Hi, I'd like you to take on a cordless handheld leaf blower for householders who already own our 36 V garden tools. They clear a path or a drive in a few minutes: wet leaves stuck to paving one day, loose stuff on gravel the next. So it should start gently, with two stronger settings on call, and give either a narrow hard jet or a wider, softer stream. On full I want at least 50 m/s at the outlet and five minutes from a charge. Keep it under 3.5 kg with the pack, 1.1 m long at most, and no wider than 160 mm so it swings past the leg. For the shed shelf it has to come apart without tools into pieces of 600 mm or less.

It runs on our 2 Ah pack as it stands: 750 g, 160 x 78 x 56 mm, sliding in lengthways. Each side has a groove 2.2 mm wide and 3.7 mm deep, 10 mm below mid-height. The top has a notch 3.5 mm deep with its catch edge 59 mm from the rear face, and the front has three contact slots, 16 mm apart. The blower will see damp and dust. A 12 mm test finger mustn't touch the fan. People are rough, so the outlet end should take 50 N sideways, and whatever the finger pulls to run it should take 100 N.

Plan on 60,000 a year and a factory cost of €45 without the pack. We're a plastics moulder with a hand assembly line. Our toolroom builds moulds with side slides, but no collapsing or unscrewing cores, and the line wants to drive all the housing's fasteners from one side.

## Design

**How much jet a 72 Wh pack can pay for**

The pack holds 36 V x 2 Ah = 72 Wh. Five minutes on full allows 864 W at most. I take a bought 700 W brushless motor, 38 mm across and 44 mm long, wound for 25,000 rpm.

I choose an outlet of 62.4 mm, which is 3,058 mm². At 55 m/s it passes 0.168 m³/s, and the jet carries ½ x 1.2 x 0.168 x 55² = about 305 W. If 45% of the pack's power reaches the jet, that takes about 680 W. The same jet power through 72 mm would move 0.20 m³/s at 50 m/s. That shifts more leaves, but it sits exactly on the speed limit with nothing in hand for an unproven fan. I keep the speed margin and accept less flow.

**In line, with the pack on top**

A radial fan makes this pressure easily. To pass 0.17 m³/s at 35 m/s, though, its eye must be about 78 mm, so the wheel is near 115 mm and the scroll around it near 170 mm. Laid flat, it breaks the 160 mm width. Upright, it takes the place of the pack. An axial fan in line with the tube fits a 104 mm flange, so I use that.

Air enters low at the rear, turns forward into a bell mouth, and passes fan, motor and tube. The pack lies above the intake, nose down by 6.5°, and an arched handle spans the top. The pack's centre is 68 mm behind the middle of the grip and the motor 184 mm ahead of it: 0.75 kg x 68 against 0.28 kg x 184, nearly equal. The tube still makes the machine nose-heavy.

**Fan, vanes and motor**

The fan has nine blades, 88 mm across on a 46 mm hub. The ring between passes the air at about 38 m/s, and the tips run at 115 m/s. It is glass-filled nylon, moulded round a sintered steel bush. Washer and nut clamp the bush against the shaft's shoulder, so the clamp load stays in steel, and a flat carries the torque. Tip clearance is 0.7 to 0.9 mm in the drafted duct.

The fan leaves swirl that would be lost in the tube. Seven cambered vanes in the motor carrier turn it to the axis, and seven straight ones in the straightener continue them. Nine and seven share no factor, so the blades don't all pass vanes at once. The carrier is glass-filled nylon because it holds the warm motor. A hollow tail cone closes the wake, and its open tip lets some air run back through the motor's vents. Six EPDM cushions, squeezed by 0.35 mm, hold the unit in the housing's ribs.

**A housing that closes from the right**

A one-piece barrel would need cradles, rails and pivots across its draw, hence collapsing cores. I split the housing upright at the middle instead. Both halves draw sideways, and the same moulds form the pack rails, latch pivots, controller forks and fan cradles. Walls are 2.5 mm in glass-filled PP.

Ten 3.9 x 16 mm tapping screws, all from the right, form their own threads in moulded bosses. That saves inserts, which the €45 needs. Long mouldings shrink unequally, so in the housing and in the handle one round nest locates the two halves, and the other nests are slots with 0.6 mm more room each way.

Two separate covers close the intake. Their slots and those of an inner grille are 6 to 8 mm wide, so two layers stand between a finger and the fan. The covers are unfilled PP because each has three snap hooks. The shortest arm, 9.6 mm long and 1.75 mm thick, bends 0.8 mm: 1.5 x 1.75 x 0.8 / 9.6² = 2.3% strain, too much for the glass-filled grade.

**Tube joints without a thread**

The housing ends in a diffuser with a spigot, 504 mm from the rear. A fixed tube would break the 600 mm limit, so it comes off. A screw thread inside the socket needs an unscrewing core. A bayonet doesn't: two 7 mm studs enter straight legs, and the hooks are open windows that side slides form. The tube locks in 16°, the nozzle in 19°. Two bumps, one on a springy bridge, hold each stud in its hook.

The nozzle comes off the tube for the wide stream, leaving an 84.6 mm outlet. Both are PP with 2 mm walls. The diffuser is ASA, which shrinks less than PP and so keeps its fits with housing, screen and tube. The screen keeps large debris out when the tube is off.

**Switching 20 A with a 3 A switch**

A trigger switch for the full 700 W / 36 V = 19 A, or 21 A once the pack sags to 33 V, is large and dear. Here the trigger presses a subminiature microswitch that only wakes the controller, and transistors carry the current. The finger, 46 mm from the pivot, moves 5.6 mm over 7°. Squeezing gives low speed, and two buttons on top of the handle call up the stronger ones. The motor has no position sensors and the leads are soldered without connectors, again for cost.

The controller is potted against damp in a die-cast aluminium tray whose fins hang in the intake air.

**Getting the pack out**

A sprung acetal latch drops 3 mm into the pack's notch. Three brass blades enter the pack by 10 mm, and their grip would keep it in the bay when the latch lifts. A double torsion spring of 1.8 mm wire therefore pushes the pack out once the latch is lifted: about 39 N at first, 23 N as it leaves the blades.

**Order of work**

Motor, fan, nut and straightener go on the carrier first, then the cushions. The handle is loaded and closed on the bench, and the controller is potted in its tray. Fan unit, diffuser, controller, terminals, ejector, latch and handle are laid into the left half. The right half closes over them and takes six screws, then the covers snap on and take two. Tube, nozzle and pack come last.

**Against the brief**

- Air speed: 55 m/s estimated against 50; to be tested.
- Run time: 72 Wh / 700 W = 6.2 min on paper; to be tested with aged packs.
- Mass: met, 3.0 kg with the pack as specified, against 3.5 kg; the first set is to be weighed.
- Length and width: met, 981 mm and 136 mm against 1,100 mm and 160 mm.
- Pieces for the shelf: met. The housing is about 504 mm long, and tube with nozzle 539 mm.
- Settings and streams: met, three speeds and a removable nozzle. The buttons work only while the trigger is held. It starts on the low speed; a gentle ramp isn't in the model yet and has to be set in the controller.
- Pack: the fit is met where the brief gives sizes. Rails, latch and blades follow its grooves, notch and slots. Whether it can give 21 A, over ten times its 2 Ah, is open: before release I need its current limit, and the slots' height and width, from the buyer.
- Finger: met. The intake slots are at most 8 mm wide. With the tube off, the fan lies about 187 mm behind the screen, past the vanes. With the pack out, it lies about 280 mm inside the bay and has no supply.
- 100 N on the trigger: its tail meets a stop and bends at about 20 MPa; to be tested, above all held for long.
- 50 N at the outlet end: 50 N x 525 mm over the 63 mm socket makes about 420 N at the spigot's end; to be tested, since PP creeps.
- Damp and dust: the controller is potted, but the switches aren't sealed; to be tested.
- Cost: not costed; mouldings, bought parts and labour have still to be priced against the €45. The small switch, tapping screws, sensorless motor, PP tubes and soldered leads serve it.
- Tooling and line: met, with side slides only and all housing screws from the right. That they yield 60,000 a year isn't shown; mould cycles and line time must be worked out.

I accept some weak spots. Flow is modest at 0.17 m³/s. A free body half may warp by about 1 mm, an estimate for the first shots to test, and lip and screws must draw that in. Soldered leads make repairs slower.

design.py (build123d, millimetres) builds the pieces and their assembly, and ends with product, the parts list, where each made piece names the folder of its shop programs. Its other words: bodies: what moves as one, the first standing still; joins: how the copies of a body hold; joints: a tree, each at 0 in the pose drawn; after: joints that move first; holds_by: the pair that keeps a setting, or hand, or load; flexible: thin and springy; stops: copies that meet at the end of a range; followers: pushed along until they touch; springs: their two ends; cables: drawn only; order: each copy with the way it comes from, and how far; show: about six seconds of the product at work; comes_out: pulls right out; tube: a soft hose that may be pinched shut; bends: pressed aside as the other moves; yearly: how many are made in a year; spec: the ratings, loads, sizes and flows of such a product. Part 1 of 2:

FILE: design.py
"""Cordless axial leaf blower, 36 V. The tube points along +x; the shells part at y = 0."""
from functools import cache
from math import atan2, cos, degrees, dist, hypot, radians, sin, tan

from build123d import *

WALL, DRAFT, RIB_DRAFT, PLAY, RECESS = 2.5, 0.6, 0.55, 0.2, 0.7
REACH = 80  # past the widest place of the shells
AXIS_Z = 75
AXIS = Plane((0, 0, AXIS_Z), x_dir=(0, 1, 0), z_dir=(1, 0, 0))  # the air's way, from the collar's rear face
SIDE = Plane.XZ  # the parting; outlines on it grow toward the right side
FLANK = Plane((0, 0, 0), x_dir=(0, 0, 1), z_dir=(-1, 0, 0))  # the same, for pieces that lie on AXIS


def on_side(x, z, angle=0):
    return Plane((x, 0, z), x_dir=(cos(radians(angle)), 0, sin(radians(angle))), z_dir=SIDE.z_dir)


def spot(plane, *place):
    return list(plane.from_local_coords(place))


def xz(plane, *place):
    return tuple(spot(plane, *place)[::2])


def bar(x0, x1, y0, y1):
    return [(x0, y0), (x1, y0), (x1, y1), (x0, y1)]


BAY = on_side(-411, 118, -6.5)  # the middle of the battery's rear face
REAR_SEAM, FRONT_SEAM = on_side(-358, 189, -22), on_side(-165, 200, 28)

# Hull: x, top; half width and height of spine edge, shoulder, waist, hip and belly edge; bottom, roundness
HULL = [
    (-422, 161, 14, 160, 22, 158, 34, 146, 43, 91, 38, 73, 71, 0),
    (-409, 163, 21, 162, 32, 160.5, 48, 146, 55, 89, 51, 69, 67, 0),
    (-394, 164.5, 28, 163.5, 38, 162, 58, 145, 64, 88, 60, 66.5, 64, 0),
    (-372, 165.5, 32, 163.5, 42, 161.5, 63, 143, 68, 87, 64, 65, 60, 0),
    (-337, 164.5, 32, 161, 42, 158.5, 63.5, 139, 68, 83, 64, 61, 46, 0),
    (-317, 163, 32, 159, 42, 156.5, 63.5, 137, 68, 81, 62, 50, 30, 0),
    (-300, 161.5, 32, 157.5, 42, 155, 63.5, 135, 68, 79, 59, 37, 14, 0),
    (-284, 160, 32, 156, 41.5, 153.5, 63, 133.5, 68, 77.5, 54, 18, 3, 0),
    (-264, 158.5, 32, 154.5, 41, 151.5, 63, 131.5, 68, 75, 49.5, 0.8, 0, 0),
    (-225, 155, 31, 151, 40, 148, 62, 126, 67, 69, 48.5, 0.6, 0, 0),
    (-184, 162, 31, 152, 39, 144.5, 60.5, 116.5, 63, 48, 46, 0.6, 0, 0.05),
    (-162, 171, 30, 160, 38, 141.5, 59.5, 110, 60, 36, 41, 3.5, 1.5, 0.1),
    (-140, 174, 29, 165, 37.5, 139, 58.5, 106, 58, 36, 33, 7, 4, 0.2),
    (-115, 170, 28, 156, 37, 136, 57.5, 103, 55, 37.5, 26, 16, 9, 0.3),
    (-90, 164, 27, 147, 36, 133, 56, 101, 52, 38, 26, 25, 18, 0.5),
    (-45, 145, 21, 135, 33, 126, 54, 96, 47, 39, 23, 25, 19.5, 0.8),
    (4, 130, 16, 127.5, 31, 120.5, 52, 92.5, 42.5, 40, 22, 24.5, 20, 1),
]
CROWNS = [(0, 0.07), (0.05, 0.17), (0.04, 0.27), (0.02, 0.12)]  # of the four side panels, when flat and when round
# Arch of posts and grip: x, z of its inner and of its outer edge, half width
ARCH = [
    (-320, 152, -402, 152, 43), (-330, 166, -400, 167, 34), (-336, 175, -394, 182, 24), (-338, 184, -383, 199, 19),
    (-335, 194, -371, 218, 17.5), (-326, 202, -348, 237, 17.5), (-305, 207.5, -312, 246, 17.5), (-255, 217, -261, 256, 17.5),
    (-222, 221, -222, 258, 17.5), (-208, 217, -185, 254, 19), (-199, 204, -160, 232, 19.5), (-190, 188, -141, 212, 20),
    (-185, 174, -119, 189, 20.5), (-190, 163, -99, 169, 24), (-205, 148, -85, 148, 27),
]
HEAD = [(-240, 238), (-228, 260.5), (-165, 260.5), (-150, 243), (-148.5, 221), (-155, 208), (-190, 226)]
GUARD = [(-269, 228), (-260, 215.5), (-196, 221.5), (-196, 234)]
FOOT = [(-77, 34), (-35, 0), (-18, 0), (-7, 30), (-7, 40), (-77, 40)]
HEEL = [(-305, 15), (-288, 0.8), (-270, 0.8), (-270, 36), (-296, 36), (-303, 25)]
LABEL = [(-356, 134), (-216, 119), (-201, 84), (-358, 104)]
DECK = [(-320, 158), (-228, 150), (-228, 170), (-320, 170)]
DIMPLE, DIMPLE_Y = bar(-256, -252, 154, 158), 23  # in the deck; it runs out sideways
SCOOP, SCOOP_PITCH, SCOOP_SLOT, SPINE = on_side(-325, 51, -35), 10.5, 6.8, 4  # the louvred intake under the covers' rear
SCOOP_TOPS, FINS = (2, 6.5, 7.5, 8, 8, 7), [(-2, -9), (0, -3.5), (2, -3)]  # how high each slot reaches; the bars that stand out, and how low
FLOOR = -31.5  # the underside of the bay
COVER_SEAM = [(-193, -10), (-176, 19), (-172, 34), (-182, 41.5), (-197, 54), (-210, 61.5), xz(BAY, 192, FLOOR), xz(BAY, 0, FLOOR)]
SEAMS = [xz(REAR_SEAM, -45, 0), xz(REAR_SEAM, 34, 0), xz(FRONT_SEAM, -36, 0), xz(FRONT_SEAM, 40, 0)]
THUMB_L, CHEEK_H, CHEEK_Y = 18.5, 50, 22  # the latch's pad lies sunk between two cheeks, inside the rear face
THUMB = [xz(BAY, 0, CHEEK_H), xz(BAY, THUMB_L, CHEEK_H), xz(REAR_SEAM, -34, 0)]  # the rear post is cut back over the latch's pad
CHEEKS = bar(-8, THUMB_L + 10, 36, CHEEK_H + 2)
BODY_ZONE = [*COVER_SEAM, *THUMB, *SEAMS[1:], (0, 200), (0, -10)]
COVER_ZONE = [xz(BAY, 0, -15), xz(BAY, 0, -130), (-150, -10), (-150, 100)]
HANDLE_ZONE = [*SEAMS, (-130, 280), (-400, 280)]
GRILLE = [(-302, 60), (-225, 60), (-207, 53), (-179, 33), (-190, 10), (-268, 10), (-286, 29)]
SLOT_ROWS, SLOT_H, GRILLE_BARS, BAR_W = [13.5 + 8.7 * k for k in range(6)], 6.5, (-267, -235, -204), 3
BAR_SIDES, HOOK_BITE = (1, 1, -1), 0.8  # the inner grille's bars stand ahead of these or behind them, and the covers' hooks catch there
HOOK_ROOM = 0.3  # between barb and bar when the cover is seated, so that every hook clicks in
HOOKS = [(GRILLE_BARS[k], SLOT_ROWS[row], BAR_SIDES[k]) for k, row in ((1, 0), (2, 0), (2, 3))]
BASKET = [xz(BAY, 126, FLOOR + 1.5), xz(BAY, 188, FLOOR + 1.5), (-228, 76), (-200, 76), (-160, 34), (-176, 7), (-266, 7), (-290, 30)]
INNER_GRILLE, BASKET_W, BASKET_T = [(-295, 62), (-226, 62), (-202, 52), (-179, 32), (-189, 9), (-295, 9)], 42, 2
STUBS = [(REAR_SEAM, 9, 9, (-375, 168)), (FRONT_SEAM, 13, 11, (-162, 190))]  # the handle's ends: seam, half length, half width, screw
STUB_L, EYE, EYE_T = 20, 17, 2  # a screw of the body clamps the floor of each stub's eye

# Shell screws 3.9 x 16: x, z, how far left of the parting their bosses meet, and half of what lies between these
NOTCH_AT = (-33, 131)
BODY_SCREWS = [(-211, 142, 8, 0), *[(*screw, 0, EYE_T) for *_, screw in STUBS], (*NOTCH_AT, 0, 0), (-40, 17, 0, 0), (-118, 19, 0, 0)]
HANDLE_SCREWS = [(-228, 243, 0, 0), (-318, 226, 0, 0)]
FLOAT = 0.6  # each way, for unlike shrinkage: the first screw's nest locates two halves, the front eye the handle; the others are slots
COVER_SCREWS, COVER_PILOT = [(-392, 76), (-283, 13)], 2.9  # the second, in the heel
WELL, WELL_BOSS, BOSS, PILOT, CLEAR, NEST, SEAT, LUG, LIP = 9, 12.4, 8, 3.2, 4.3, 1.5, 4.5, 2.5, 1

# Battery bay, along and above BAY
PACK_L, PACK_W, PACK_H, RAIL = 160, 78, 56, -10
LATCH_AT, LATCH_W, LATCH_TURN = (31, 35), 22, 9
LATCH_SPRING_AT, LATCH_SPRING_L, LATCH_SPRING_D, LATCH_SPRING_WIRE = (33, -0.8), 20, 7, 0.7
BLOCK_AT, BLOCK_T, BLOCK_W, BLADE_T, BLADE_PITCH = (162.5, 16), 3.6, 48, 1, 16
OVERTRAVEL = 0.8  # of the pack past its catch, up to the terminal block's sockets
BLADE_HOLES, BLADE_HOLE_D, BLADE_NOSE, BLADE_TAIL = (BLOCK_T / 2, 9), 2.4, 12.5, 12.6  # key hole and solder eye
WIRE, COIL_R, COIL_PITCH, COIL_TURNS, LEG, LEG_LEAN, LOOP_W, LOOP_R, TAIL = 1.8, 5.2, 1.9, 4, 30, 10, 20, 3.5, 13
EJECTOR_AT = (PACK_L + WIRE / 2 + COIL_R * cos(radians(LEG_LEAN)) + LEG * sin(radians(LEG_LEAN)), FLOOR + WALL + PLAY + COIL_R + WIRE / 2)
EJECTOR_FREE = 42  # degrees of wind: 39 N on the latched pack, 23 N where it leaves the blades, and free on its stop 16 out
EJECTOR_STOP = [(161.6, FLOOR + 1), (163, FLOOR + 1), (163, -24.1), (161.6, -22.9)]
AXLE_D, AXLE_L, AXLE_FREE = 8, 54, 38.8

# Controls
PIVOT, PIN, TRIGGER_W, TRIGGER_TURN = (-203, 225), 4, 14, 7
TAIL_END, TAIL_T = -59, 3
TRIGGER_OUTLINE = [(4, 5), (-56, 5), (-51.5, -16), (-46, -20), (-29, -14), (-13, -10), (-5, -7), (4, -1.5)]
TRIGGER_SPRING_AT, TRIGGER_SPRING_L, TRIGGER_SPRING_D, TRIGGER_SPRING_WIRE = (-43, -12), 27, 8, 0.8
SWITCH_AT, SWITCH_PEGS, PLUNGER_X = (-210, 229.7), [(-4.75, 7.3), (4.75, 7.3)], -3  # subminiature microswitch DIN 41635 B, holes 9.5 apart
PLUNGER_OUT, NUB_H = 1.6, 3  # the plunger rests 8.9 from the holes and switches at 8.4; the trigger's nub takes it well past that
COM_X, NO_X = -8, 0.8  # the common tab lies at the plunger's end, the normally open one in the middle
PANEL_AT, PANEL_L, PANEL_W, PANEL_H, PANEL_T, BUTTON_X, BUTTON_D, PEG_Y = (-196.5, 263), 50, 25, 7.5, 1.8, 12, 10, 7
BOARD_T, TACT_H, TACT_STROKE = 1.6, 4.3, 0.3
KEY_PADS = [(21.5, -2), (21.5, 2)]
BOARD_AT, BOARD_L, BOARD_W, BOARD_RIB_X = (-180, 120), 76, 68, 26
TRAY_L, TRAY_W, TRAY_T, TRAY_FLOOR, TRAY_RIM, FIN_H, FIN_PITCH, FIN_COUNT = BOARD_L + 5.6, BOARD_W + 5.6, 2, -3, 8, 10, 6.5, 9  # from the board's underside
PAD_X, PAD_L, PAD_W, PAD_T = 19, 20, 56, 0.5
CAPACITORS, CAPACITOR_D = [(-13.5, 23), (-13.5, 6)], 16
PADS = {"B+": (-33, -16), "NTC": (-34, 0), "B-": (-33, 16), "U": (33.5, -18), "V": (33.5, 0), "W": (33.5, 18),
        "SW1": (-20, -19.7), "SW2": (-16, -19.7), "KEY1": (-12, -19.7), "KEY2": (-8, -19.7)}
POWER_PADS = ("B+", "B-", "U", "V", "W")

# Fan unit, along AXIS
MOUTH, FACE, JOINT, DUCT_END, CONE_START, CONE_BEND, CONE_TIP, CONE_TIP_R = -135, -104, -81, -22, -63, -45, 30, 8
FAN_R, HUB_R, BORE_R, DUCT_R, FLANGE_R, FLANGE_T = 44, 23, 44.65, 47.5, 52, 2.5
FAN_AT = -112  # the shaft's shoulder; the rotor's sizes count from it
FAN_BLADES, FAN_NOSE, FAN_SEAT, FAN_BOSS, FAN_RIM, PLUG_R = 9, -18, -7, 2.5, 6.5, 8.5
BUSH_D, BUSH_END, BUSH_HEX, BUSH_FLANGE = 12, 5, 15, (-3.5, -0.5)
BLADE_ROWS = [(20.5, 6, -9.5, 4.5, 1.2), (45, 13, -7.5, 3.5, 0.8)]  # radius, half chord, leading and trailing edge, half thickness
VANES, VANE_ROWS, VANE_EXIT, VANE_T = 7, [(18, 43), (46.5, 46)], 3, 2  # radius and inlet angle, which is the swirl's
LUG_R, LUG_W, LUG_PILOT, PLATE_T, LEAD_ANGLE = 51, 6.4, 13, 3, 60
MOTOR_D, MOTOR_L, MOTOR_PCD, VENT_PCD, VENT_D, SHAFT_D, SEAT_D, SHAFT_FLAT = 38, 44, 25, 27, 8, 6, 8, 2.5
CUSHION_L, CUSHION_T, CUSHION_ARC, SQUEEZE = 6, 2, 100, 0.35
CUSHIONS = [(MOUTH + FLANGE_T + 0.1, DUCT_R - 0.04), (JOINT - CUSHION_L - 0.1, DUCT_R - 0.46)]  # where they begin, and the duct's radius there
CRADLES = [(x, r + CUSHION_T - SQUEEZE) for x, (_, r) in zip((MOUTH + FLANGE_T + 1.35, JOINT - 1.35), CUSHIONS)]

# Diffuser, tube and nozzle, along AXIS
NECK, NECK_R, COLLAR_R, COLLAR_RIBS, SPIGOT_END, SCREEN_AT, SCREEN_R = -28, 49.6, 56.5, (0.3, 6.5, 14, 20.2), 88, 80, 49.5
GATE_FLAT = 0.6  # on the screen's rim, so that the gate's stub stays clear of the diffuser
TUBE_WALL, STUD_D, STUD_H = 2, 7, 3.7
BUMP_D, BUMP_AT, BRIDGE_T, BRIDGE = 3, (4.75, 2.3), 1.2, (-5, 12)  # the throat between two bumps is 0.55 narrower than the stud
TUBE_BORE = [(52.9, 25), (52.15, 103), (48.5, 124), (42.3, 458)]
NOZZLE_BORE = [(45.8, 392), (44.5, 462), (41.5, 484), (33.2, 530), (31.2, 564)]
TUBE_STUD, TUBE_TWIST, NOZZLE_STUD, NOZZLE_TWIST = 57, 16, 422, 19
END_PLAY = 0.6  # at the shoulders: a stud needs 0.3 to pass its solid bump; they take a push on the nozzle once the bridges have given
BADGE, TAG = (275.5, 133, 54, 1.2, 3), (77, 21, 42, 0.6)  # middle, length, height, rise, frame
FOAM_AT, FOAM_R, FOAM_T, FOAM_L, FOAM_ARC = 8, 48.5, 3, 40, 176


def eased(rows, count):
    """Rows at even steps, on curves that pass through the given ones and never overshoot them."""
    steps = [dist(a, b) for a, b in zip(rows, rows[1:])]
    rates = [[(v - u) / h for u, v in zip(a, b)] for a, b, h in zip(rows, rows[1:], steps)]
    slopes = [rates[0], *([2 * p * q / (p + q) if p * q > 0 else 0 for p, q in zip(a, b)] for a, b in zip(rates, rates[1:])), rates[-1]]
    for i in range(count):
        s, k = i * sum(steps) / (count - 1), 0
        while k < len(steps) - 1 and s > steps[k]:
            s, k = s - steps[k], k + 1
        t, h = s / steps[k], steps[k]
        yield [a + t * t * (3 - 2 * t) * (b - a) + h * t * (1 - t) * ((1 - t) * p - t * q) for a, b, p, q in zip(rows[k], rows[k + 1], slopes[k], slopes[k + 1])]


def skin(frames, weights, inset, past):
    """A smooth half body through polygons that begin and end on the parting. A corner is rounded by its weight."""
    wires = []
    for k, frame in enumerate(frames):
        before, after = frames[max(k - 1, 0)], frames[min(k + 1, len(frames) - 1)]
        ahead, sides = (frame[0] - frame[-1]).cross(SIDE.z_dir).normalized(), []
        for j in range(len(frame) - 1):
            inward = ahead.cross(frame[j + 1] - frame[j]).normalized()
            run = after[j] + after[j + 1] - before[j] - before[j + 1]
            sides.append((inward, inset * hypot(1, run.dot(inward) / run.dot(ahead))))
        points = [p + (m + n) * ((a + b) / 2 / (1 + m.dot(n))) for p, (m, a), (n, b) in zip(frame, sides[:1] + sides, sides + sides[-1:])]
        for end, near in ((0, 1), (-1, -2)):
            points[end] += (points[end] - points[near]) * ((past - points[end].Y) / (points[end].Y - points[near].Y))
        knots = [p + (q - p) * (a / (a + b)) for p, q, a, b in zip(points, points[1:], weights, weights[1:])]
        wires.append(Wire([*map(Edge.make_bezier, knots, points[1:], knots[1:]), Edge.make_line(knots[-1], knots[0])]))
    return Solid.make_loft(wires)


@cache
def hull(inset):
    frames = []
    for x, top, *creases, bottom, full in eased(HULL, 36):
        edges = [Vector(x, -w, z) for w, z in zip(creases[::2], creases[1::2])]
        frame = [Vector(x, 0, top), Vector(x, edges[0].Y / 2, top + edges[0].Y / 100), edges[0]]
        for p, q, (flat, bowed) in zip(edges, edges[1:], CROWNS):
            frame += [(p + q) / 2 + (q - p).cross(Vector(1, 0, 0)) * (flat + (bowed - flat) * full), q]
        frames.append(frame + [Vector(x, edges[-1].Y / 2, bottom + (edges[-1].Z - bottom) / 16 - edges[-1].Y / 210), Vector(x, 0, bottom)])
    return skin(frames, [0, 4, 1, 4, 0.7, 6, 0.7, 10, 1, 10, 1.5, 10, 0], inset, 1 + inset / 5)


@cache
def arch(inset):
    frames = []
    for xi, zi, xo, zo, w in eased(ARCH, 36):
        inner, outer, out = Vector(xi, 0, zi), Vector(xo, 0, zo), SIDE.z_dir * w
        lean = (inner - outer) * 0.03
        frames.append([outer, outer + lean + out * 0.96, (inner + outer) / 2 + out, inner - lean + out * 0.96, inner])
    return skin(frames, [0, 2, 1, 2, 0], inset, 2 + inset / 5)


def shrunk(outline, inset):
    """The outline with each side moved inward."""
    points = [Vector(p) for p in outline]
    runs = [(q - p).normalized() for p, q in zip(points, points[1:] + points[:1])]
    way = 1 if sum(p.cross(q).Z for p, q in zip(points, points[1:] + points[:1])) > 0 else -1
    return [p + Vector(0, 0, way).cross(a + b) * (inset / (1 + a.dot(b))) for p, a, b in zip(points, runs[-1:] + runs, runs)]


def prism(outline, depth=REACH, inset=0, start=0, at=SIDE, taper=DRAFT, edge=0, corner=0):
    """An outline on the parting, drawn sideways with draft; edge rounds its outer edge, corner the outline."""
    with BuildPart() as solid:
        with BuildSketch(at.offset(start)) as sketch:
            Polygon(*shrunk(outline, inset), align=None)
            if corner:
                fillet(sketch.vertices(), corner)
        extrude(amount=depth - inset - start, dir=at.z_dir)
        if taper:
            draft(solid.faces().filter_by(lambda face: abs(face.normal_at().dot(at.z_dir)) < 0.5), at.offset(start), taper)
        if edge > inset:
            fillet(solid.faces().sort_by(Axis(at.origin, at.z_dir))[-1].edges(), edge - inset)
    return solid.part


def rib(outline, start=0, at=SIDE):
    return prism(outline, start=start, at=at, taper=-RIB_DRAFT)


def pin(x, z, d, start=0, end=REACH, at=SIDE, taper=RIB_DRAFT):
    """A round boss or core along the draw, d across at its start and thicker toward the side."""
    base = Plane(spot(at, x, z, start), z_dir=at.z_dir)
    return Solid.make_cone(d / 2, d / 2 + (end - start) * tan(radians(taper)), end - start, base) if taper else Solid.make_cylinder(d / 2, end - start, base)


def slotted(x, z, d, start, end, datum, taper=0):
    """A core along the draw: round at the datum, elsewhere a slot that points at it."""
    if (x, z) == datum:
        return pin(x, z, d, start, end, taper=taper)
    with BuildPart() as core:
        with BuildSketch(on_side(x, z, degrees(atan2(z - datum[1], x - datum[0]))).offset(start)):
            SlotCenterToCenter(2 * FLOAT, d)
        extrude(amount=end - start, taper=-taper)
    return core.part


def along_axis(radius, x0, x1):
    return Solid.make_cylinder(radius, x1 - x0, AXIS.offset(x0))


def spring_seat(at, x, z, d):
    """A roof with two cheeks that cup the top of a coil spring."""
    roof = rib([(x + a, z + b) for a, b in [(-3.4, -3.5), (-2, -3.5), (-2, 0.05), (2, 0.05), (2, -3.5), (3.4, -3.5), (3.4, 1.8), (-3.4, 1.8)]], at=at)
    return roof - Solid.make_cylinder(d / 2 + PLAY, 5, Plane(spot(at, x, z), z_dir=-at.y_dir))


def slots(field, height, bars, start, taper=0):
    """Rows of air slots inside a field, parted by upright bars."""
    with BuildPart() as cutter:
        add([prism(bar(-310, -170, z - height / 2, z + height / 2), start=start, taper=taper) for z in SLOT_ROWS])
        add(prism(field, taper=0), mode=Mode.INTERSECT)
        add([prism(bar(x - BAR_W / 2, x + BAR_W / 2, 0, 80), taper=0) for x in bars], mode=Mode.SUBTRACT)
    return cutter.part


def half_shell(form, outside, room, cuts, screws, right, eyes=()):
    """The outside less its room. The right half has the screw wells and a rebate; the left half's bosses and lip nest in them. Eyes meet flat."""
    datum = screws[0][:2] if screws else None
    if right:
        bosses = [pin(x, z, WELL_BOSS, gap - j) for x, z, j, gap in screws]
        holes = [pin(x, z, WELL, SEAT - j) + slotted(x, z, CLEAR, -j, SEAT - j, datum) + slotted(x, z, BOSS + PLAY, -j, NEST - j, datum) for x, z, j, _ in screws]
    else:
        bosses = [pin(x, z, BOSS, j + (gap or -NEST)) - pin(x, z, PILOT + 0.1, j + (gap or -NEST), taper=-RIB_DRAFT) for x, z, j, gap in screws]
        holes = []
    inside = section(form(WALL - LIP - 0.1 * right), SIDE)
    flat = [pin(x, z, EYE + (0.8 if right else 1.4), -2, 2, taper=0) for x, z in eyes]
    with BuildPart() as shell:
        add(outside)
        add([room - bosses, *cuts], mode=Mode.SUBTRACT)
        if right:
            add(extrude(inside, NEST + 0.1, SIDE.z_dir, mode=Mode.PRIVATE) - [*bosses, *flat], mode=Mode.SUBTRACT)
        else:
            joint = Sketch(shell.faces().filter_by(SIDE).group_by(Axis.Y)[-1]) & inside
            add(extrude(joint, NEST, -SIDE.z_dir, mode=Mode.PRIVATE) - [*[slotted(x, z, WELL_BOSS + 0.6, -2, 1, datum) for x, z, *_ in screws], *flat])
        add([split(boss, SIDE, Keep.BOTTOM, Mode.PRIVATE) for boss in bosses if boss.bounding_box().max.Y > 1])
        add(holes, mode=Mode.SUBTRACT)
    return shell.part if right else shell.part.mirror(SIDE)


@cache
def body_form(inset):
    """Hull, handle posts, foot, the latch's cheeks and the basket of the inner grille."""
    with BuildPart() as form:
        add([hull(inset), arch(inset), prism(FOOT, 29, inset, -0.5, edge=3), prism(CHEEKS, CHEEK_Y, inset, -0.5, BAY, edge=6)])
        add(prism(BODY_ZONE, inset=inset, start=-inset / 10), mode=Mode.INTERSECT)
        add(prism(BASKET, BASKET_W, inset * BASKET_T / WALL, -inset / 10))
    return form.part


def body_windows():
    """Openings that cross the parting: bay, latch, handle stubs, and the diffuser's neck with its keys."""
    return [prism(bar(-6, 4, -PACK_H / 2 - 0.7, PACK_H / 2 + 0.8), PACK_W / 2 + 0.5, start=-1, at=BAY),
            prism(bar(-6, THUMB_L + 4.5, 32, CHEEK_H + 0.8), LATCH_W / 2 + 0.3, start=-1, at=BAY),
            *[prism(bar(-a - play, a + play, -4, 2), w + PLAY, start=-1, at=seam) for (seam, a, w, _), play in zip(STUBS, (PLAY + FLOAT, PLAY))],
            along_axis(NECK_R + PLAY, -5, 2) + prism(bar(-4, 1, AXIS_Z - 51.6, AXIS_Z + 51.6), 1.7, start=-1)]


def cradle(x, radius):
    """A rib that squeezes the fan unit's cushions; its notches key the three lugs and pass the motor's leads."""
    web = rib(bar(x - 0.7, x + 0.7, -5, 150)) - along_axis(radius, x - 3, x + 3)
    low, half = AXIS_Z - LUG_R / 2, LUG_W / 2 + 0.7
    return web - [prism(bar(x - 3, x + 3, AXIS_Z, 141), half, start=-1), prism(bar(x - 3, x + 3, low - half, low + half + 1.5), 48.2, start=-1, taper=0)]

def tray_holder(x):
    """A rib whose flared notch takes the rim and the floor of the controller's tray."""
    low, high, mouth, end = BOARD_AT[1] + TRAY_FLOOR - TRAY_T - 0.1, BOARD_AT[1] + TRAY_RIM + 0.1, TRAY_W / 2 - 6, TRAY_W / 2 + 0.1
    fork = [(0, low - 2), (mouth, low - 2), (mouth + 3, low), (end, low), (end, high), (mouth + 3, high), (mouth, high + 2), (0, high + 2)]
    return rib(bar(x - 0.8, x + 0.8, low - 5, high + 5), mouth) - prism([(-y, z) for y, z in fork], 6, at=Plane.YZ.offset(x - 3), taper=0)


@cache
def body_room():
    (bu, bw), (eu, ew), (lu, lw) = BLOCK_AT, EJECTOR_AT, LATCH_AT
    ribs = [rib(bar(1, 150, RAIL - 0.8, RAIL + 0.8), PACK_W / 2 - 3.5, BAY), rib(bar(1, 150, 17, 18.6), PACK_W / 2 + 0.3, BAY),  # rail and guide
            rib(bar(1, lu + 15, 29.2, 31), at=BAY),  # the latch's two stops
            rib(bar(lu - 4, lu + 4, 30, lw + 4), LATCH_W / 2 + 0.4, BAY) - pin(lu, lw, PIN + 0.3, LATCH_W / 2, at=BAY, taper=-RIB_DRAFT),
            spring_seat(BAY, lu + LATCH_SPRING_AT[0], lw + LATCH_SPRING_AT[1] + LATCH_SPRING_L, LATCH_SPRING_D),
            rib(bar(bu - 1.7, bu + BLOCK_T + 1.7, bw - 7.7, bw + 7.7), BLOCK_W / 2 + PLAY, BAY) - prism(bar(bu - PLAY, bu + BLOCK_T + PLAY, bw - 6.2, bw + 6.2), start=24, at=BAY),
            rib(bar(eu - 5.7, eu + 5.7, FLOOR + 1, ew + 5.7), AXLE_FREE / 2, BAY) - pin(eu, ew, AXLE_D + 0.35, AXLE_FREE / 2, at=BAY, taper=-RIB_DRAFT),
            rib(bar(eu - 0.7, eu + 0.7, ew - 5, ew + 5), AXLE_L / 2 + PLAY, BAY),
            rib(EJECTOR_STOP, at=BAY),
            *[tray_holder(BOARD_AT[0] + side * BOARD_RIB_X) for side in (-1, 1)],
            *[cradle(x, radius) for x, radius in CRADLES],
            rib(bar(NECK + 5, NECK + 6.4, -5, 150)) - along_axis(NECK_R + PLAY, NECK, NECK + 9)]
    with BuildPart() as room:
        add(body_form(WALL))
        add(ribs, mode=Mode.SUBTRACT)
    return room.part


def dimple():
    return rib(DIMPLE, DIMPLE_Y)


@cache
def body_outside():
    (x0, z0), (x1, z1) = COVER_SCREWS
    with BuildPart() as outside:
        add(body_form(0))
        add(prism(bar(x0 - 5.5, x0 + 5.5, z0 - 5, z0 + 10), LUG))  # lugs between the covers' posts
        add(prism([(x1 - 5.5, z1 - 5), (x1 + 17, z1 - 5), (x1 - 5.5, z1 + 17)], LUG))
        add([pin(x, z, CLEAR, -1, 4, taper=0) for x, z in COVER_SCREWS], mode=Mode.SUBTRACT)
        add([field - hull(RECESS) for field in (prism(LABEL, start=55, taper=0, corner=3), prism(DECK, start=-0.5, taper=0))], mode=Mode.SUBTRACT)
        add(dimple(), mode=Mode.SUBTRACT)
    return outside.part


def notch(wall, start):
    """The square mouth of the screw well on the spine."""
    x, z = NOTCH_AT
    half = WELL / 2 + 0.2 + wall
    return rib(bar(x - half, x + half, z - half, z + half), start)


def inner_grille():
    """Its slots lie behind the covers' and run on round the basket's rear, up to a spine; its bars stand beside the hooks."""
    cutter = slots(INNER_GRILLE, SLOT_H - 0.5, [x + side * (BAR_W + PLAY) for x, side in zip(GRILLE_BARS, BAR_SIDES)], SPINE, -RIB_DRAFT)
    return cutter & (prism(BASKET, BASKET_W, -0.6) - prism(BASKET, BASKET_W, BASKET_T + 0.3))


def body(right):
    if not right:
        return half_shell(body_form, body_outside(), body_room(), [*body_windows(), inner_grille()], BODY_SCREWS, right)
    return half_shell(body_form, body_outside(), body_room() - notch(1.7, SEAT), [*body_windows(), inner_grille(), notch(0, SEAT + 2)], BODY_SCREWS, right)


def make_right_body():
    return body(True)


def make_left_body():
    return body(False)


@cache
def cover_form(inset):
    with BuildPart() as form:
        add([hull(inset), prism(HEEL, 48, inset, -0.5, edge=3)])
        add(prism(COVER_ZONE, inset=inset, start=-inset / 10), mode=Mode.INTERSECT)
    return form.part


def cover_gap():
    return prism(BODY_ZONE, inset=-PLAY, start=-1)


def hook(x, z, side):
    """An arm on a bar of the grille, which passes through the inner grille."""
    tip, barb = BASKET_T + HOOK_ROOM + 3.9 - BASKET_W, BAR_W / 2 + PLAY + HOOK_BITE
    arm = prism([(x + side * a, y) for a, y in ((0, tip), (1.2, tip), (barb, tip - 3.2), (barb, -70), (-1, -70))], z + 4, start=z - 4, at=Plane.XY, taper=0)
    return arm & rib(bar(x - 4, x + 4, z - 2.2, z + 2.2), 30)


def cover_windows():
    """The scoop's slots, and the windows through which the barbs of the hooks are formed."""
    middles = [(k - (len(SCOOP_TOPS) - 1) / 2) * SCOOP_PITCH for k in range(len(SCOOP_TOPS))]
    return [*[rib(bar(u - SCOOP_SLOT / 2, u + SCOOP_SLOT / 2, -25, top), SPINE, SCOOP) for u, top in zip(middles, SCOOP_TOPS)],
            *[rib(bar(x + side * BAR_W / 2, x + side * 4.5, z - 2.7, z + 2.7), BASKET_W - BASKET_T - HOOK_ROOM) for x, z, side in HOOKS]]


def cover(right):
    """The posts clamp the body's lugs between them, and three hooks hold the front; their barbs face both ways, so that no shift frees them all."""
    with BuildPart() as outside:
        add(cover_form(0))
        add([prism(bar(k * SCOOP_PITCH - 2.6, k * SCOOP_PITCH + 2.6, low, 9), 57, start=30, at=SCOOP) for k, low in FINS])
    room = cover_form(WALL) - [*[pin(x, z, WELL_BOSS if right else WELL, LUG) for x, z in COVER_SCREWS], *[hook(*place) for place in HOOKS]]
    holes = [(pin(x, z, WELL, 2 * LUG) if right else pin(x, z, 5.4, 13)) + pin(x, z, CLEAR if right else COVER_PILOT, 0, 14, taper=0) for x, z in COVER_SCREWS]
    return half_shell(cover_form, outside.part, room, [cover_gap(), slots(GRILLE, SLOT_H, GRILLE_BARS, 44), *cover_windows(), *holes], [], right)


def make_right_cover():
    return cover(True)


def make_left_cover():
    return cover(False)


@cache
def handle_form(inset):
    """Grip, head, finger guard, and the flanged stubs that the body's posts trap."""
    with BuildPart() as form:
        add([arch(inset), prism(HEAD, 16, inset, -0.5, taper=1.5, edge=4.5, corner=8 - inset), prism(GUARD, 18.3, inset, -0.7, edge=3, corner=4 - inset)])
        add(prism(HANDLE_ZONE, inset=inset + 0.05, start=-inset / 10), mode=Mode.INTERSECT)
        for seam, a, w, screw in STUBS:
            add(prism(bar(-a, a, -STUB_L - 2 * inset, 2 + 2 * inset), w, inset * 0.8, -inset / 10, seam))
            if not inset:
                add([prism(bar(-a - 3.5, a + 3.5, -5.3, -WALL - 0.1), w - 1, at=seam), pin(*screw, EYE, 0, w, taper=-DRAFT)])
    return form.part


def handle_windows():
    (px, pz), (x, z) = PIVOT, PANEL_AT
    return [prism([(px - 55, pz - 17), (px - 9, pz - 17), (px + 3, pz - 6), (px + 3, pz - 1), (px - 55, pz - 1)], TRIGGER_W / 2 + 0.3, start=-1),
            prism(bar(x - PANEL_L / 2 - 0.3, x + PANEL_L / 2 + 0.3, z - PANEL_H + 0.5, z + 2), PANEL_W / 2 + PLAY, start=-1)]


@cache
def handle_room():
    (px, pz), (sx, sz), (x, z) = PIVOT, SWITCH_AT, PANEL_AT
    lift, ledge = -TAIL_END * sin(radians(TRIGGER_TURN)), z - PANEL_H - BOARD_T
    with BuildPart() as room:
        add(handle_form(WALL))
        add([pin(px, pz, PIN + 4, TRIGGER_W / 2 + 0.4) - pin(px, pz, PIN + 0.3, TRIGGER_W / 2, taper=-RIB_DRAFT),
             *[rib(bar(px + TAIL_END - 0.4, px + TAIL_END + 1.4, pz + low, pz + high)) for low, high in ((-12, -TAIL_T - 0.1), (lift + 0.1, 35))],  # the trigger's stops
             spring_seat(SIDE, px + TRIGGER_SPRING_AT[0], pz + TRIGGER_SPRING_AT[1] + TRIGGER_SPRING_L, TRIGGER_SPRING_D),
             *[pin(sx + a, sz + b, 4, 3.3) + pin(sx + a, sz + b, 2.2, 0.5, 3.3, taper=0) for a, b in SWITCH_PEGS],
             *[pin(*screw, EYE + 0.2) for *_, screw in STUBS], rib(bar(-12, -8, -14, -6.5), at=FRONT_SEAM),  # the eyes, and a web to the front stub's wall
             *[rib(bar(x + a - 0.8, x + a + 0.8, ledge - 6, ledge - 0.05), 5) for a in (-BUTTON_X, BUTTON_X)]], mode=Mode.SUBTRACT)
    return room.part


def handle(right):
    marks = [prism(bar(-40, 40, 10, 11.2), 30, start=-1, at=REAR_SEAM, taper=0), prism(bar(-1.5, 1.5, -6, 6), 30, start=10, at=on_side(-355, 210, 25), taper=0),
             prism(bar(-0.6, 0.6, 0, 30), 30, start=-1, at=on_side(-243, 232.5, -12), taper=0)]
    eyes = [screw for *_, screw in STUBS]
    pockets = [slotted(x, z, WELL_BOSS + PLAY, EYE_T, 15, eyes[-1], RIB_DRAFT) + slotted(x, z, CLEAR, -1, EYE_T, eyes[-1]) for x, z in eyes]
    return half_shell(handle_form, handle_form(0), handle_room(), [*handle_windows(), *pockets, *[mark - arch(RECESS) for mark in marks]], HANDLE_SCREWS, right, eyes)


def make_right_handle():
    return handle(True)


def make_left_handle():
    return handle(False)


def trigger_form(inset):
    with BuildPart() as form:
        with BuildSketch(Plane.XY.offset(inset / 10)):
            with Locations((-25, 0)):
                RectangleRounded(56 - 2 * inset, TRIGGER_W - 2 * inset, 3 - inset)
        extrude(amount=-22, taper=1)
        with BuildSketch(SIDE) as profile:
            Polygon(*shrunk(TRIGGER_OUTLINE, inset), align=None)
            fillet(profile.vertices().filter_by_position(Axis.Y, -25, -4), 6 - inset)
        extrude(amount=TRIGGER_W, both=True, mode=Mode.INTERSECT)
    return form.part


def make_trigger():
    """About its pivot; a channel that is open at the top."""
    x, seat = TRIGGER_SPRING_AT
    with BuildPart() as trigger:
        add(trigger_form(0))
        with Locations((TAIL_END, 0, 0)):
            Box(11, TRIGGER_W - 0.4, TAIL_T, align=(Align.MIN, Align.CENTER, Align.MAX))  # the tail runs between two stops
        add(trigger_form(1.8), mode=Mode.SUBTRACT)
        for a, foot, top, length, width in ((x, -18, seat, 11, 11), (x, seat, seat + 3, 6, 6), (SWITCH_AT[0] + PLUNGER_X - PIVOT[0], -8, NUB_H, 4, 3)):
            crossed = bar(a - length / 2, a + length / 2, -0.8, 0.8), bar(a - 0.8, a + 0.8, -width / 2, width / 2)
            webs = [prism(web, top, start=foot, at=Plane.XY) for web in crossed]  # spring seat, spring peg, nub under the switch
            add([web & trigger_form(1) for web in webs] if top == seat else webs)  # the seat's webs end inside the finger's wall
        with Locations(*[Pos(0, side * (TRIGGER_W / 2 + 1.5)) * Rot(90, 0, 0) for side in (-1, 1)]):
            Cylinder(PIN / 2, 6)
    return trigger.part


def make_spring(outer, wire, length):
    with BuildPart() as spring:
        with BuildSketch():
            Circle(outer / 2)
            Circle(outer / 2 - wire, mode=Mode.SUBTRACT)
        extrude(amount=length)
    return spring.part


def make_microswitch():
    """Subminiature, normally open, 20 x 10 x 6.4, plunger down."""
    with BuildPart() as switch:
        with Locations((0, 0, 5)):
            Box(20, 6.4, 10)
        with Locations((COM_X, 0, 11.5), (NO_X, 0, 11.5)):
            Box(0.6, 2.8, 3)
        with Locations(*[Pos(a, 0, b) * Rot(90, 0, 0) for a, b in SWITCH_PEGS]):
            Cylinder(1.2, 7, mode=Mode.SUBTRACT)
        with Locations((PLUNGER_X, 0, 2)):
            Box(2.1, 3.1, 4, mode=Mode.SUBTRACT)
    return switch.part


def make_plunger():
    with BuildPart() as plunger:
        with Locations((PLUNGER_X, 0, 2 - PLUNGER_OUT)):
            Box(2, 3, 4)
    return plunger.part


def make_panel():
    """From its top face down; the rim stands on the button board and the tabs lie under the head's roof."""
    with BuildPart() as panel:
        with BuildSketch(Plane.XY.offset(-PANEL_H)):
            RectangleRounded(PANEL_L, PANEL_W, 2)
        extrude(amount=PANEL_H, taper=1)
        fillet(panel.edges().group_by(Axis.Z)[-1], 1)
        with Locations((0, 0, 1 - PANEL_H)):
            Box(PANEL_L + 4.6, 16, 2)
        with BuildSketch(Plane.XY.offset(-PANEL_H)):
            RectangleRounded(PANEL_L - 3.2, PANEL_W - 3.2, 1)
        extrude(amount=PANEL_H - PANEL_T, taper=1, mode=Mode.SUBTRACT)
        with BuildSketch():
            RectangleRounded(PANEL_L - 6, PANEL_W - 6, 2)
        extrude(amount=-0.4, mode=Mode.SUBTRACT)
        with BuildSketch(Plane.XY.offset(-PANEL_T)):
            with GridLocations(0, 2 * PEG_Y, 1, 2):
                Circle(1.25)
        extrude(amount=PANEL_T - PANEL_H - BOARD_T, taper=DRAFT)
        with GridLocations(2 * BUTTON_X, 0, 2, 1):
            Hole(BUTTON_D / 2 + PLAY)
    return panel.part


def turned(outline, arc=360):
    """A profile of (radius, z) revolved about z."""
    with BuildPart() as solid:
        with BuildSketch(Plane.XZ):
            Polygon(*outline, align=None)
        revolve(revolution_arc=arc)
    return solid.part


def make_button():
    """It lies on the switch's stem, with 0.3 of play between its flange and the panel."""
    r = BUTTON_D / 2
    with BuildPart() as button:
        add(turned([(0, 0), (1.2, 0), (1.25, 2.6), (r - 1.3, 2.6), (r - 1.2, 0), (r + 1.2, 0), (r + 1.2, 1.1), (r, 1.1), (r - 0.05, 4), (0, 4)]))
        fillet(button.edges().group_by(Axis.Z)[-1], 0.8)
    return button.part


def make_tact_switch():
    """6 x 6 x 4.3, surface mount."""
    with BuildPart() as switch:
        with Locations((0, 0, 1.7)):
            Box(6, 6, 3.4)
        with Locations((0, 0, 3.4)):
            Hole(1.8, 1.5)
    return switch.part


def make_tact_stem():
    return turned(bar(0, 1.75, 2.3, TACT_H))


def make_button_board():
    with BuildPart() as board:
        with BuildSketch():
            RectangleRounded(PANEL_L, PANEL_W, 2)
            with GridLocations(0, 2 * PEG_Y, 1, 2):
                Circle(1.3, mode=Mode.SUBTRACT)
        extrude(amount=BOARD_T)
    return board.part


def make_controller():
    with BuildPart() as board:
        with BuildSketch():
            Rectangle(BOARD_L, BOARD_W)
            with Locations(*[PADS[name] for name in POWER_PADS]):
                Circle(1, mode=Mode.SUBTRACT)
        extrude(amount=BOARD_T)
    return board.part


@cache
def tray_room():
    """Open at the top; the board lies on a table under its transistors and on a ledge in each corner."""
    with BuildPart() as room:
        with BuildSketch(Plane.XY.offset(TRAY_RIM)):
            RectangleRounded(TRAY_L - 2 * TRAY_T, TRAY_W - 2 * TRAY_T, 1)
        extrude(amount=TRAY_FLOOR - TRAY_RIM, taper=1.5)
        with BuildSketch(Plane.XY.offset(-PAD_T)):
            with Locations((PAD_X, 0)):
                Rectangle(PAD_L, PAD_W)
        extrude(amount=TRAY_FLOOR, taper=-5, mode=Mode.SUBTRACT)
        with BuildSketch():
            with GridLocations(BOARD_L, BOARD_W, 2, 2):
                Circle(2)
        extrude(amount=TRAY_FLOOR - 1, taper=-3, mode=Mode.SUBTRACT)
    return room.part


def make_heat_sink():
    """A finned tray in which the controller is potted; four keys stand between the body's ribs."""
    with BuildPart() as sink:
        with BuildSketch(Plane.XY.offset(TRAY_RIM)):
            RectangleRounded(TRAY_L, TRAY_W, 3)
        extrude(amount=TRAY_FLOOR - TRAY_T - TRAY_RIM, taper=1.5)
        with BuildSketch(Plane.XY.offset(TRAY_RIM)):
            with GridLocations(2 * (BOARD_RIB_X - 2.2), TRAY_W + 0.6, 2, 2):
                Rectangle(2.4, 3.6)
        extrude(amount=TRAY_FLOOR - TRAY_T - TRAY_RIM, taper=1.5)
        with BuildSketch(Plane.XY.offset(TRAY_FLOOR - TRAY_T)):
            with GridLocations(0, FIN_PITCH, 1, FIN_COUNT):
                Rectangle(BOARD_L - 6, 2.1)
        extrude(amount=-FIN_H, taper=2)
        add(tray_room(), mode=Mode.SUBTRACT)
    return sink.part


def make_thermal_pad():
    with BuildPart() as pad:
        with Locations((PAD_X, 0)):
            Box(PAD_L, PAD_W, PAD_T, align=(Align.CENTER, Align.CENTER, Align.MAX))
    return pad.part


def make_potting():
    """Poured to just under the rim; only the leads and the two bulk capacitors stand out of it."""
    room, held = tray_room(), [prism(bar(-BOARD_L / 2, BOARD_L / 2, -BOARD_W / 2, BOARD_W / 2), BOARD_T, at=Plane.XY, taper=0), make_thermal_pad()]
    with BuildPart() as potting:
        add(room)
        split(bisect_by=Plane.XY.offset(TRAY_RIM - 0.5), keep=Keep.BOTTOM)
        add([*held, *[pin(x, y, CAPACITOR_D, BOARD_T, at=Plane.XY, taper=0) for x, y in CAPACITORS]], mode=Mode.SUBTRACT)
    return potting.part


def latch_outline():
    """About the pivot: pad, stop leg, arm, and a hook whose catch face is square to the pivot."""
    heel = -3.9 + 17 * sin(radians(LATCH_TURN))
    return [(-29, 12), (-8, 12), (1.5, 2.2), (12, -0.8), (38, -0.8), (38, -3.8), (28.6, -3.8), (26.6, -10), (24.6, -10), (16.5, -3.8),
            (10, -3.8), (-1.5, -2.2), (-9.5, 8.8), (-14.5, 8.8), (-14.5, heel), (-17, heel), (-17, 8.8), (-29, 8.8)]


def make_latch():
    with BuildPart() as latch:
        add(prism(latch_outline(), LATCH_W / 2, at=Plane.XY))
        with BuildSketch():
            with Locations(*[(-27 + 3.5 * k, 11.8) for k in range(5)]):
                Circle(0.9)  # grip ribs
        extrude(amount=LATCH_W / 2 - 1, taper=DRAFT)
        add(pin(0, 0, PIN, LATCH_W / 2, LATCH_W / 2 + 4, Plane.XY, 0))
        add(pin(24.5, -4.6, 3.2, at=Plane.XY), mode=Mode.SUBTRACT)
        mirror(about=Plane.XY)
        with Locations(Pos(*LATCH_SPRING_AT) * Rot(-90, 0, 0)):
            Cylinder(2, 5)  # spring peg
    return latch.part


def make_battery():
    """The maker's slide-in pack: ten 18650 cells, finger pull, latch notch, three contact slots, and rail grooves that key it."""
    (u, w), (_, level) = LATCH_AT, BLOCK_AT
    with BuildPart() as pack:
        with Locations((PACK_L / 2, 0)):
            Box(PACK_L, PACK_H, PACK_W)
        fillet(pack.edges(), 3)
        with Locations(*[(PACK_L / 2 + 1, RAIL, side * PACK_W / 2) for side in (-1, 1)]):
            Box(PACK_L, 2.2, 7.4, mode=Mode.SUBTRACT)
        with BuildSketch():
            Polygon((u + 16, w - 3.8), (u + 28.62, w - 3.8), (u + 26.46, w - 10.5), (u + 16, w - 10.5), align=None)
        extrude(amount=LATCH_W / 2 + 1, both=True, mode=Mode.SUBTRACT)
        with BuildSketch():
            Polygon((0, -15), (18, -15), (18, 14), (3, 14), (3, 7), (0, 7), align=None)  # three fingers hook behind its lip
        extrude(amount=28, both=True, mode=Mode.SUBTRACT)
        with Locations(*[(PACK_L, level, k * BLADE_PITCH) for k in (-1, 0, 1)]):
            Box(30, 11, BLADE_T, mode=Mode.SUBTRACT)
    return pack.part


def blade_outline():
    """Contact, shank and solder tail: x, y, corner radius."""
    half = [(-BLADE_NOSE, 3, 1), (3 - BLADE_NOSE, 5, 1), (BLOCK_T + 1.5, 5, 1), (BLOCK_T + 3.5, 3, 1), (BLADE_TAIL, 3, 1)]
    return half + [(x, -y, r) for x, y, r in half[::-1]]

def make_blade():
    with BuildPart() as blade:
        with BuildSketch() as flat:
            Polygon(*[corner[:2] for corner in blade_outline()], align=None)
            for x, y, radius in blade_outline():
                fillet(flat.vertices().sort_by_distance((x, y, 0))[0], radius)
            with Locations(*[(x, 0) for x in BLADE_HOLES]):
                Circle(BLADE_HOLE_D / 2, mode=Mode.SUBTRACT)
        extrude(amount=BLADE_T)
    return blade.part


BLADE_PLACES = [Rot(0, -90, 0) * Pos(0, 0, k * BLADE_PITCH - BLADE_T / 2) for k in (1, 0, -1)]  # in the terminal block


def block_form():
    return Part() + [prism(bar(-a, a, -b, b), BLOCK_T, at=Plane.XY) for a, b in ((BLOCK_W / 2, 8), (BLOCK_W / 2 + 6, 6))]


def make_terminal_block():
    """Moulded round the blades and through their key holes; its ends sit in the body's sockets."""
    blades = [place * make_blade() for place in BLADE_PLACES]
    with BuildPart() as block:
        add(block_form())
        add(blades, mode=Mode.SUBTRACT)
    return block.part


COIL_L = COIL_PITCH * (COIL_TURNS + (90 - LEG_LEAN) / 360)


def make_ejector_spring():
    """A double torsion spring: the tails lie on the bay's floor and the loop leans on the battery's nose, or, with the bay empty, on a rib."""
    lean, z = radians(LEG_LEAN), LOOP_W / 2
    root = Vector(-cos(lean), -sin(lean)) * COIL_R
    tip = root + Vector(-sin(lean), cos(lean)) * LEG
    with BuildPart() as spring:
        with BuildLine() as loop:
            FilletPolyline(root + (0, 0, z), tip + (0, 0, z), tip - (0, 0, z), root - (0, 0, z), radius=LOOP_R)
        with BuildSketch(Plane(loop.line @ 0, z_dir=loop.line % 0)):
            Circle(WIRE / 2)
        sweep()
        for side in (-1, 1):
            with Locations((0, 0, side * (z + COIL_L / 2))):
                Cylinder(COIL_R + WIRE / 2 + 0.02, COIL_L + WIRE + 0.04)
                Cylinder(COIL_R - WIRE / 2 - 0.02, COIL_L + WIRE + 0.04, mode=Mode.SUBTRACT)
            with Locations(Pos(TAIL / 2, -COIL_R, side * (z + COIL_L)) * Rot(0, 90, 0)):
                Cylinder(WIRE / 2, TAIL)
    return spring.part


def make_spring_carrier():
    return turned(bar(AXLE_D / 2 - 1.5, AXLE_D / 2, -AXLE_L / 2, AXLE_L / 2))


def lofted(outline, rows):
    """A cambered blade or vane, lofted from root to tip; outline draws each section from its row."""
    with BuildPart() as blade:
        for radius, *row in rows:
            with BuildSketch(Plane.YZ.offset(radius)):
                with BuildLine():
                    add(outline(*row))
                make_face()
        loft(ruled=True)
    return blade.part


def vane_line(inlet, side):
    """It meets the swirl at its own angle and turns it to the axis; side is 0 for the camber line, 1 or -1 for a face."""
    knee = 0.4 * (JOINT - FACE)
    y = (JOINT - FACE - knee) * tan(radians(VANE_EXIT))
    return Edge.make_bezier((y + knee * tan(radians(inlet)) + side * 0.6, FACE), (y + side * 1.3, FACE + knee), (side * VANE_T / 2, JOINT))


def vane_section(inlet):
    back, face = vane_line(inlet, -1), vane_line(inlet, 1)
    return [back, face, *[Edge.make_line(back @ end, face @ end) for end in (0, 1)]]


def under_vane(inlet):
    """The shadow of a vane, toward the fan."""
    line = vane_line(inlet, 0)
    return [line, *Wire.make_polygon([line @ 1, (-2.5, JOINT), (-3.7, FACE), line @ 0], close=False).edges()]


def annulus():
    return turned(bar(HUB_R - 1, BORE_R + 1, FACE, JOINT))


def lugs():
    return PolarLocations(LUG_R, 3, 90)


def vents():
    """The vanes and the diffuser raise the pressure, so cooling air runs back from the tail cone through the motor and leaves behind the fan's hub."""
    return PolarLocations(VENT_PCD / 2, 4, 45)


def make_carrier():
    """Bell mouth, fan duct, cambered guide vanes and the motor's cup."""
    vane, shadow = lofted(vane_section, VANE_ROWS) & annulus(), lofted(under_vane, VANE_ROWS)
    skins = [shadow & turned([(r - way, FACE), (r + way * 0.1, FACE), (r + way * 0.45, JOINT), (r - way, JOINT)]) for r, way in ((HUB_R, 1), (BORE_R, -1))]  # the draft turns round here
    with BuildPart() as carrier:
        with BuildSketch(Plane.XZ) as wall:
            Polygon((BORE_R + 0.45, MOUTH), (FLANGE_R, MOUTH), (FLANGE_R, MOUTH + FLANGE_T), (DUCT_R, MOUTH + FLANGE_T),
                    (DUCT_R - 0.5, JOINT), (BORE_R + 0.35, JOINT), (BORE_R, FACE), align=None)
            fillet(wall.vertices().sort_by_distance((BORE_R, MOUTH, 0))[0], 4)
            Polygon((6.1, FACE), (HUB_R, FACE), (HUB_R - 0.35, JOINT), (HUB_R - 2.3, JOINT), (HUB_R - 2.5, FACE + PLATE_T), (6.1, FACE + PLATE_T), align=None)
        revolve()
        with PolarLocations(0, VANES, 90):
            for solid in (vane, *skins):
                add(solid)
        with BuildSketch(Plane.XY.offset(MOUTH)):
            with lugs():
                Circle(LUG_W / 2 + 0.45)
                Rectangle(LUG_R - DUCT_R + 1.2, LUG_W + 0.9, align=(Align.MAX, Align.CENTER))
        extrude(amount=JOINT - MOUTH, taper=RIB_DRAFT)
        with BuildSketch(Plane.XY.offset(MOUTH)):
            with lugs():
                Circle(2.4)
        extrude(amount=JOINT - MOUTH - LUG_PILOT, taper=RIB_DRAFT, mode=Mode.SUBTRACT)
        with BuildSketch(Plane.XY.offset(JOINT)):
            with lugs():
                Circle(1.25)
        extrude(amount=-LUG_PILOT, taper=RIB_DRAFT, mode=Mode.SUBTRACT)
        with PolarLocations(MOTOR_PCD / 2, 4):
            Hole(1.7, -MOUTH)
        with vents():
            Hole(VENT_D / 2 + 0.5, -MOUTH)
    return carrier.part


def tail_cone(inset):
    with BuildPart() as cone:
        with BuildSketch(Plane.XZ):
            with BuildLine():
                r, bend = HUB_R - inset, CONE_BEND
                Polyline((CONE_TIP_R - inset, CONE_TIP), (0, CONE_TIP), (0, JOINT), (r, JOINT), (r - 0.45, bend))
                Bezier((r - 0.45, bend), (r - 0.9, bend + 35), (CONE_TIP_R - inset, CONE_TIP))
            make_face()
        revolve()
    return cone.part


def lead_slot():
    return Solid.make_box(36, 9.4, 4, Plane((18, -4.7, JOINT))).rotate(Axis.Z, LEAD_ANGLE)


def motor_window():
    """Between its cup and the tail cone the motor's can lies bare in the air stream."""
    return turned([(0, JOINT), (HUB_R + 0.4, JOINT), (HUB_R + 0.1, CONE_START), (0, CONE_START)])


def make_straightener():
    """Its vanes continue the carrier's and carry the tail cone, whose open tip feeds the motor's vents."""
    with BuildPart() as guide:
        add(turned([(BORE_R + 0.22, JOINT), (FLANGE_R, JOINT), (FLANGE_R, JOINT + PLATE_T), (DUCT_R + 0.2, JOINT + PLATE_T), (DUCT_R - 0.42, DUCT_END), (BORE_R + 0.8, DUCT_END)]))
        add(tail_cone(0))
        with BuildSketch(Plane.XY.offset(JOINT)):
            with PolarLocations((HUB_R + BORE_R) / 2, VANES, 90):
                Rectangle(BORE_R - HUB_R + 2.8, VANE_T)
        extrude(amount=CONE_BEND - 4 - JOINT, taper=RIB_DRAFT)
        add([tail_cone(1.9), motor_window(), lead_slot()], mode=Mode.SUBTRACT)
        with BuildSketch(Plane.XY.offset(JOINT)):
            with lugs():
                Circle(LUG_W / 2 + 0.4)
        extrude(amount=PLATE_T)
        with lugs():
            Hole(1.6, -MOUTH)
    return guide.part


def camber(half, lead, trail, edge, middle):
    return Edge.make_three_point_arc((-half, lead + edge), (0, (lead + trail) / 2 - 1 + middle), (half, trail + edge))


def aerofoil(half, lead, trail, thick):
    back, face = (camber(half, lead, trail, side * thick * 0.8, side * thick * 1.3) for side in (-1, 1))
    return [back, face, *[Edge.make_line(back @ end, face @ end) for end in (0, 1)]]


def under_blade(half, lead, trail, thick):
    """The shadow of a blade, toward the motor."""
    line = camber(half, lead, trail, 0, 0)
    return [line, *Wire.make_polygon([line @ 1, (half + 0.2, trail), (half + 0.5, FAN_RIM + 1), (-half - 1, FAN_RIM + 1), (-half - 0.2, lead), line @ 0], close=False).edges()]


def fan_form():
    rim, knee, floor = FAN_RIM, FAN_NOSE + 8, FAN_SEAT + 0.5
    with BuildPart() as fan:
        with PolarLocations(0, FAN_BLADES):
            add(lofted(aerofoil, BLADE_ROWS) & turned(bar(HUB_R - 1, FAN_R, FAN_NOSE, rim + 1)))
            add(lofted(under_blade, BLADE_ROWS) & turned([(HUB_R - 1, knee), (HUB_R + 0.4, knee), (HUB_R + 0.15, rim), (HUB_R - 1, rim)]))  # the hub's draft turns round here
        with BuildSketch(Plane.XZ):
            with BuildLine():
                Polyline((PLUG_R + 2.5, FAN_NOSE), (PLUG_R, FAN_NOSE), (PLUG_R, FAN_NOSE + 3), (PLUG_R - 0.2, floor), (0, floor), (0, FAN_BOSS),
                         (PLUG_R + 1.8, FAN_BOSS), (PLUG_R + 2.1, FAN_NOSE + 2.2))
                Bezier((PLUG_R + 2.1, FAN_NOSE + 2.2), (HUB_R - 3.5, FAN_NOSE + 2.8), (HUB_R - 2.2, knee))
                Polyline((HUB_R - 2.2, knee), (HUB_R - 2, rim), (HUB_R, rim), (HUB_R - 0.2, knee))
                Bezier((HUB_R - 0.2, knee), (HUB_R - 1, FAN_NOSE + 0.6), (PLUG_R + 2.5, FAN_NOSE))
            make_face()
        revolve()
    return fan.part


def make_fan():
    """Moulded round its bush."""
    form, bush = fan_form(), bush_form()
    with BuildPart() as fan:
        add(form)
        add(bush, mode=Mode.SUBTRACT)
    return fan.part


def flatted(radius, flat, z0, z1):
    return Solid.make_cylinder(radius, z1 - z0, Plane.XY.offset(z0)).split(Plane.YZ.offset(flat), Keep.BOTTOM)


def bush_form():
    with BuildPart() as bush:
        add(turned(bar(0, BUSH_D / 2, FAN_SEAT, BUSH_END)))
        with BuildSketch(Plane.XY.offset(BUSH_FLANGE[0])) as flange:
            RegularPolygon(BUSH_HEX / 2, 6, major_radius=False)
            fillet(flange.vertices(), 2)
        extrude(amount=BUSH_FLANGE[1] - BUSH_FLANGE[0])
    return bush.part


def make_bush():
    """The nut clamps it, steel on steel, against the shaft's shoulder. Its ground bore centres the fan; flat and hexagon drive it."""
    form = bush_form()
    with BuildPart() as bush:
        add(form)
        add([flatted(SHAFT_D / 2 + 0.05, SHAFT_FLAT + 0.05, FAN_SEAT, 0), turned(bar(0, SEAT_D / 2, 0, BUSH_END))], mode=Mode.SUBTRACT)
    return bush.part


def make_plug():
    r, z = PLUG_R + 0.25, FAN_NOSE
    return turned([(0, z - 1.6), (r - 2, z - 1.6), (r + 1.5, z - 1), (r + 1.5, z), (r, z), (r, z + 3), (r - 0.6, z + 5), (r - 1.7, z + 5), (r - 1.8, z), (0, z)])


MOTOR_FACE = FACE + PLATE_T
LEAD_Z, LEAD_GAPS = JOINT + 2, (-3, 0, 3)
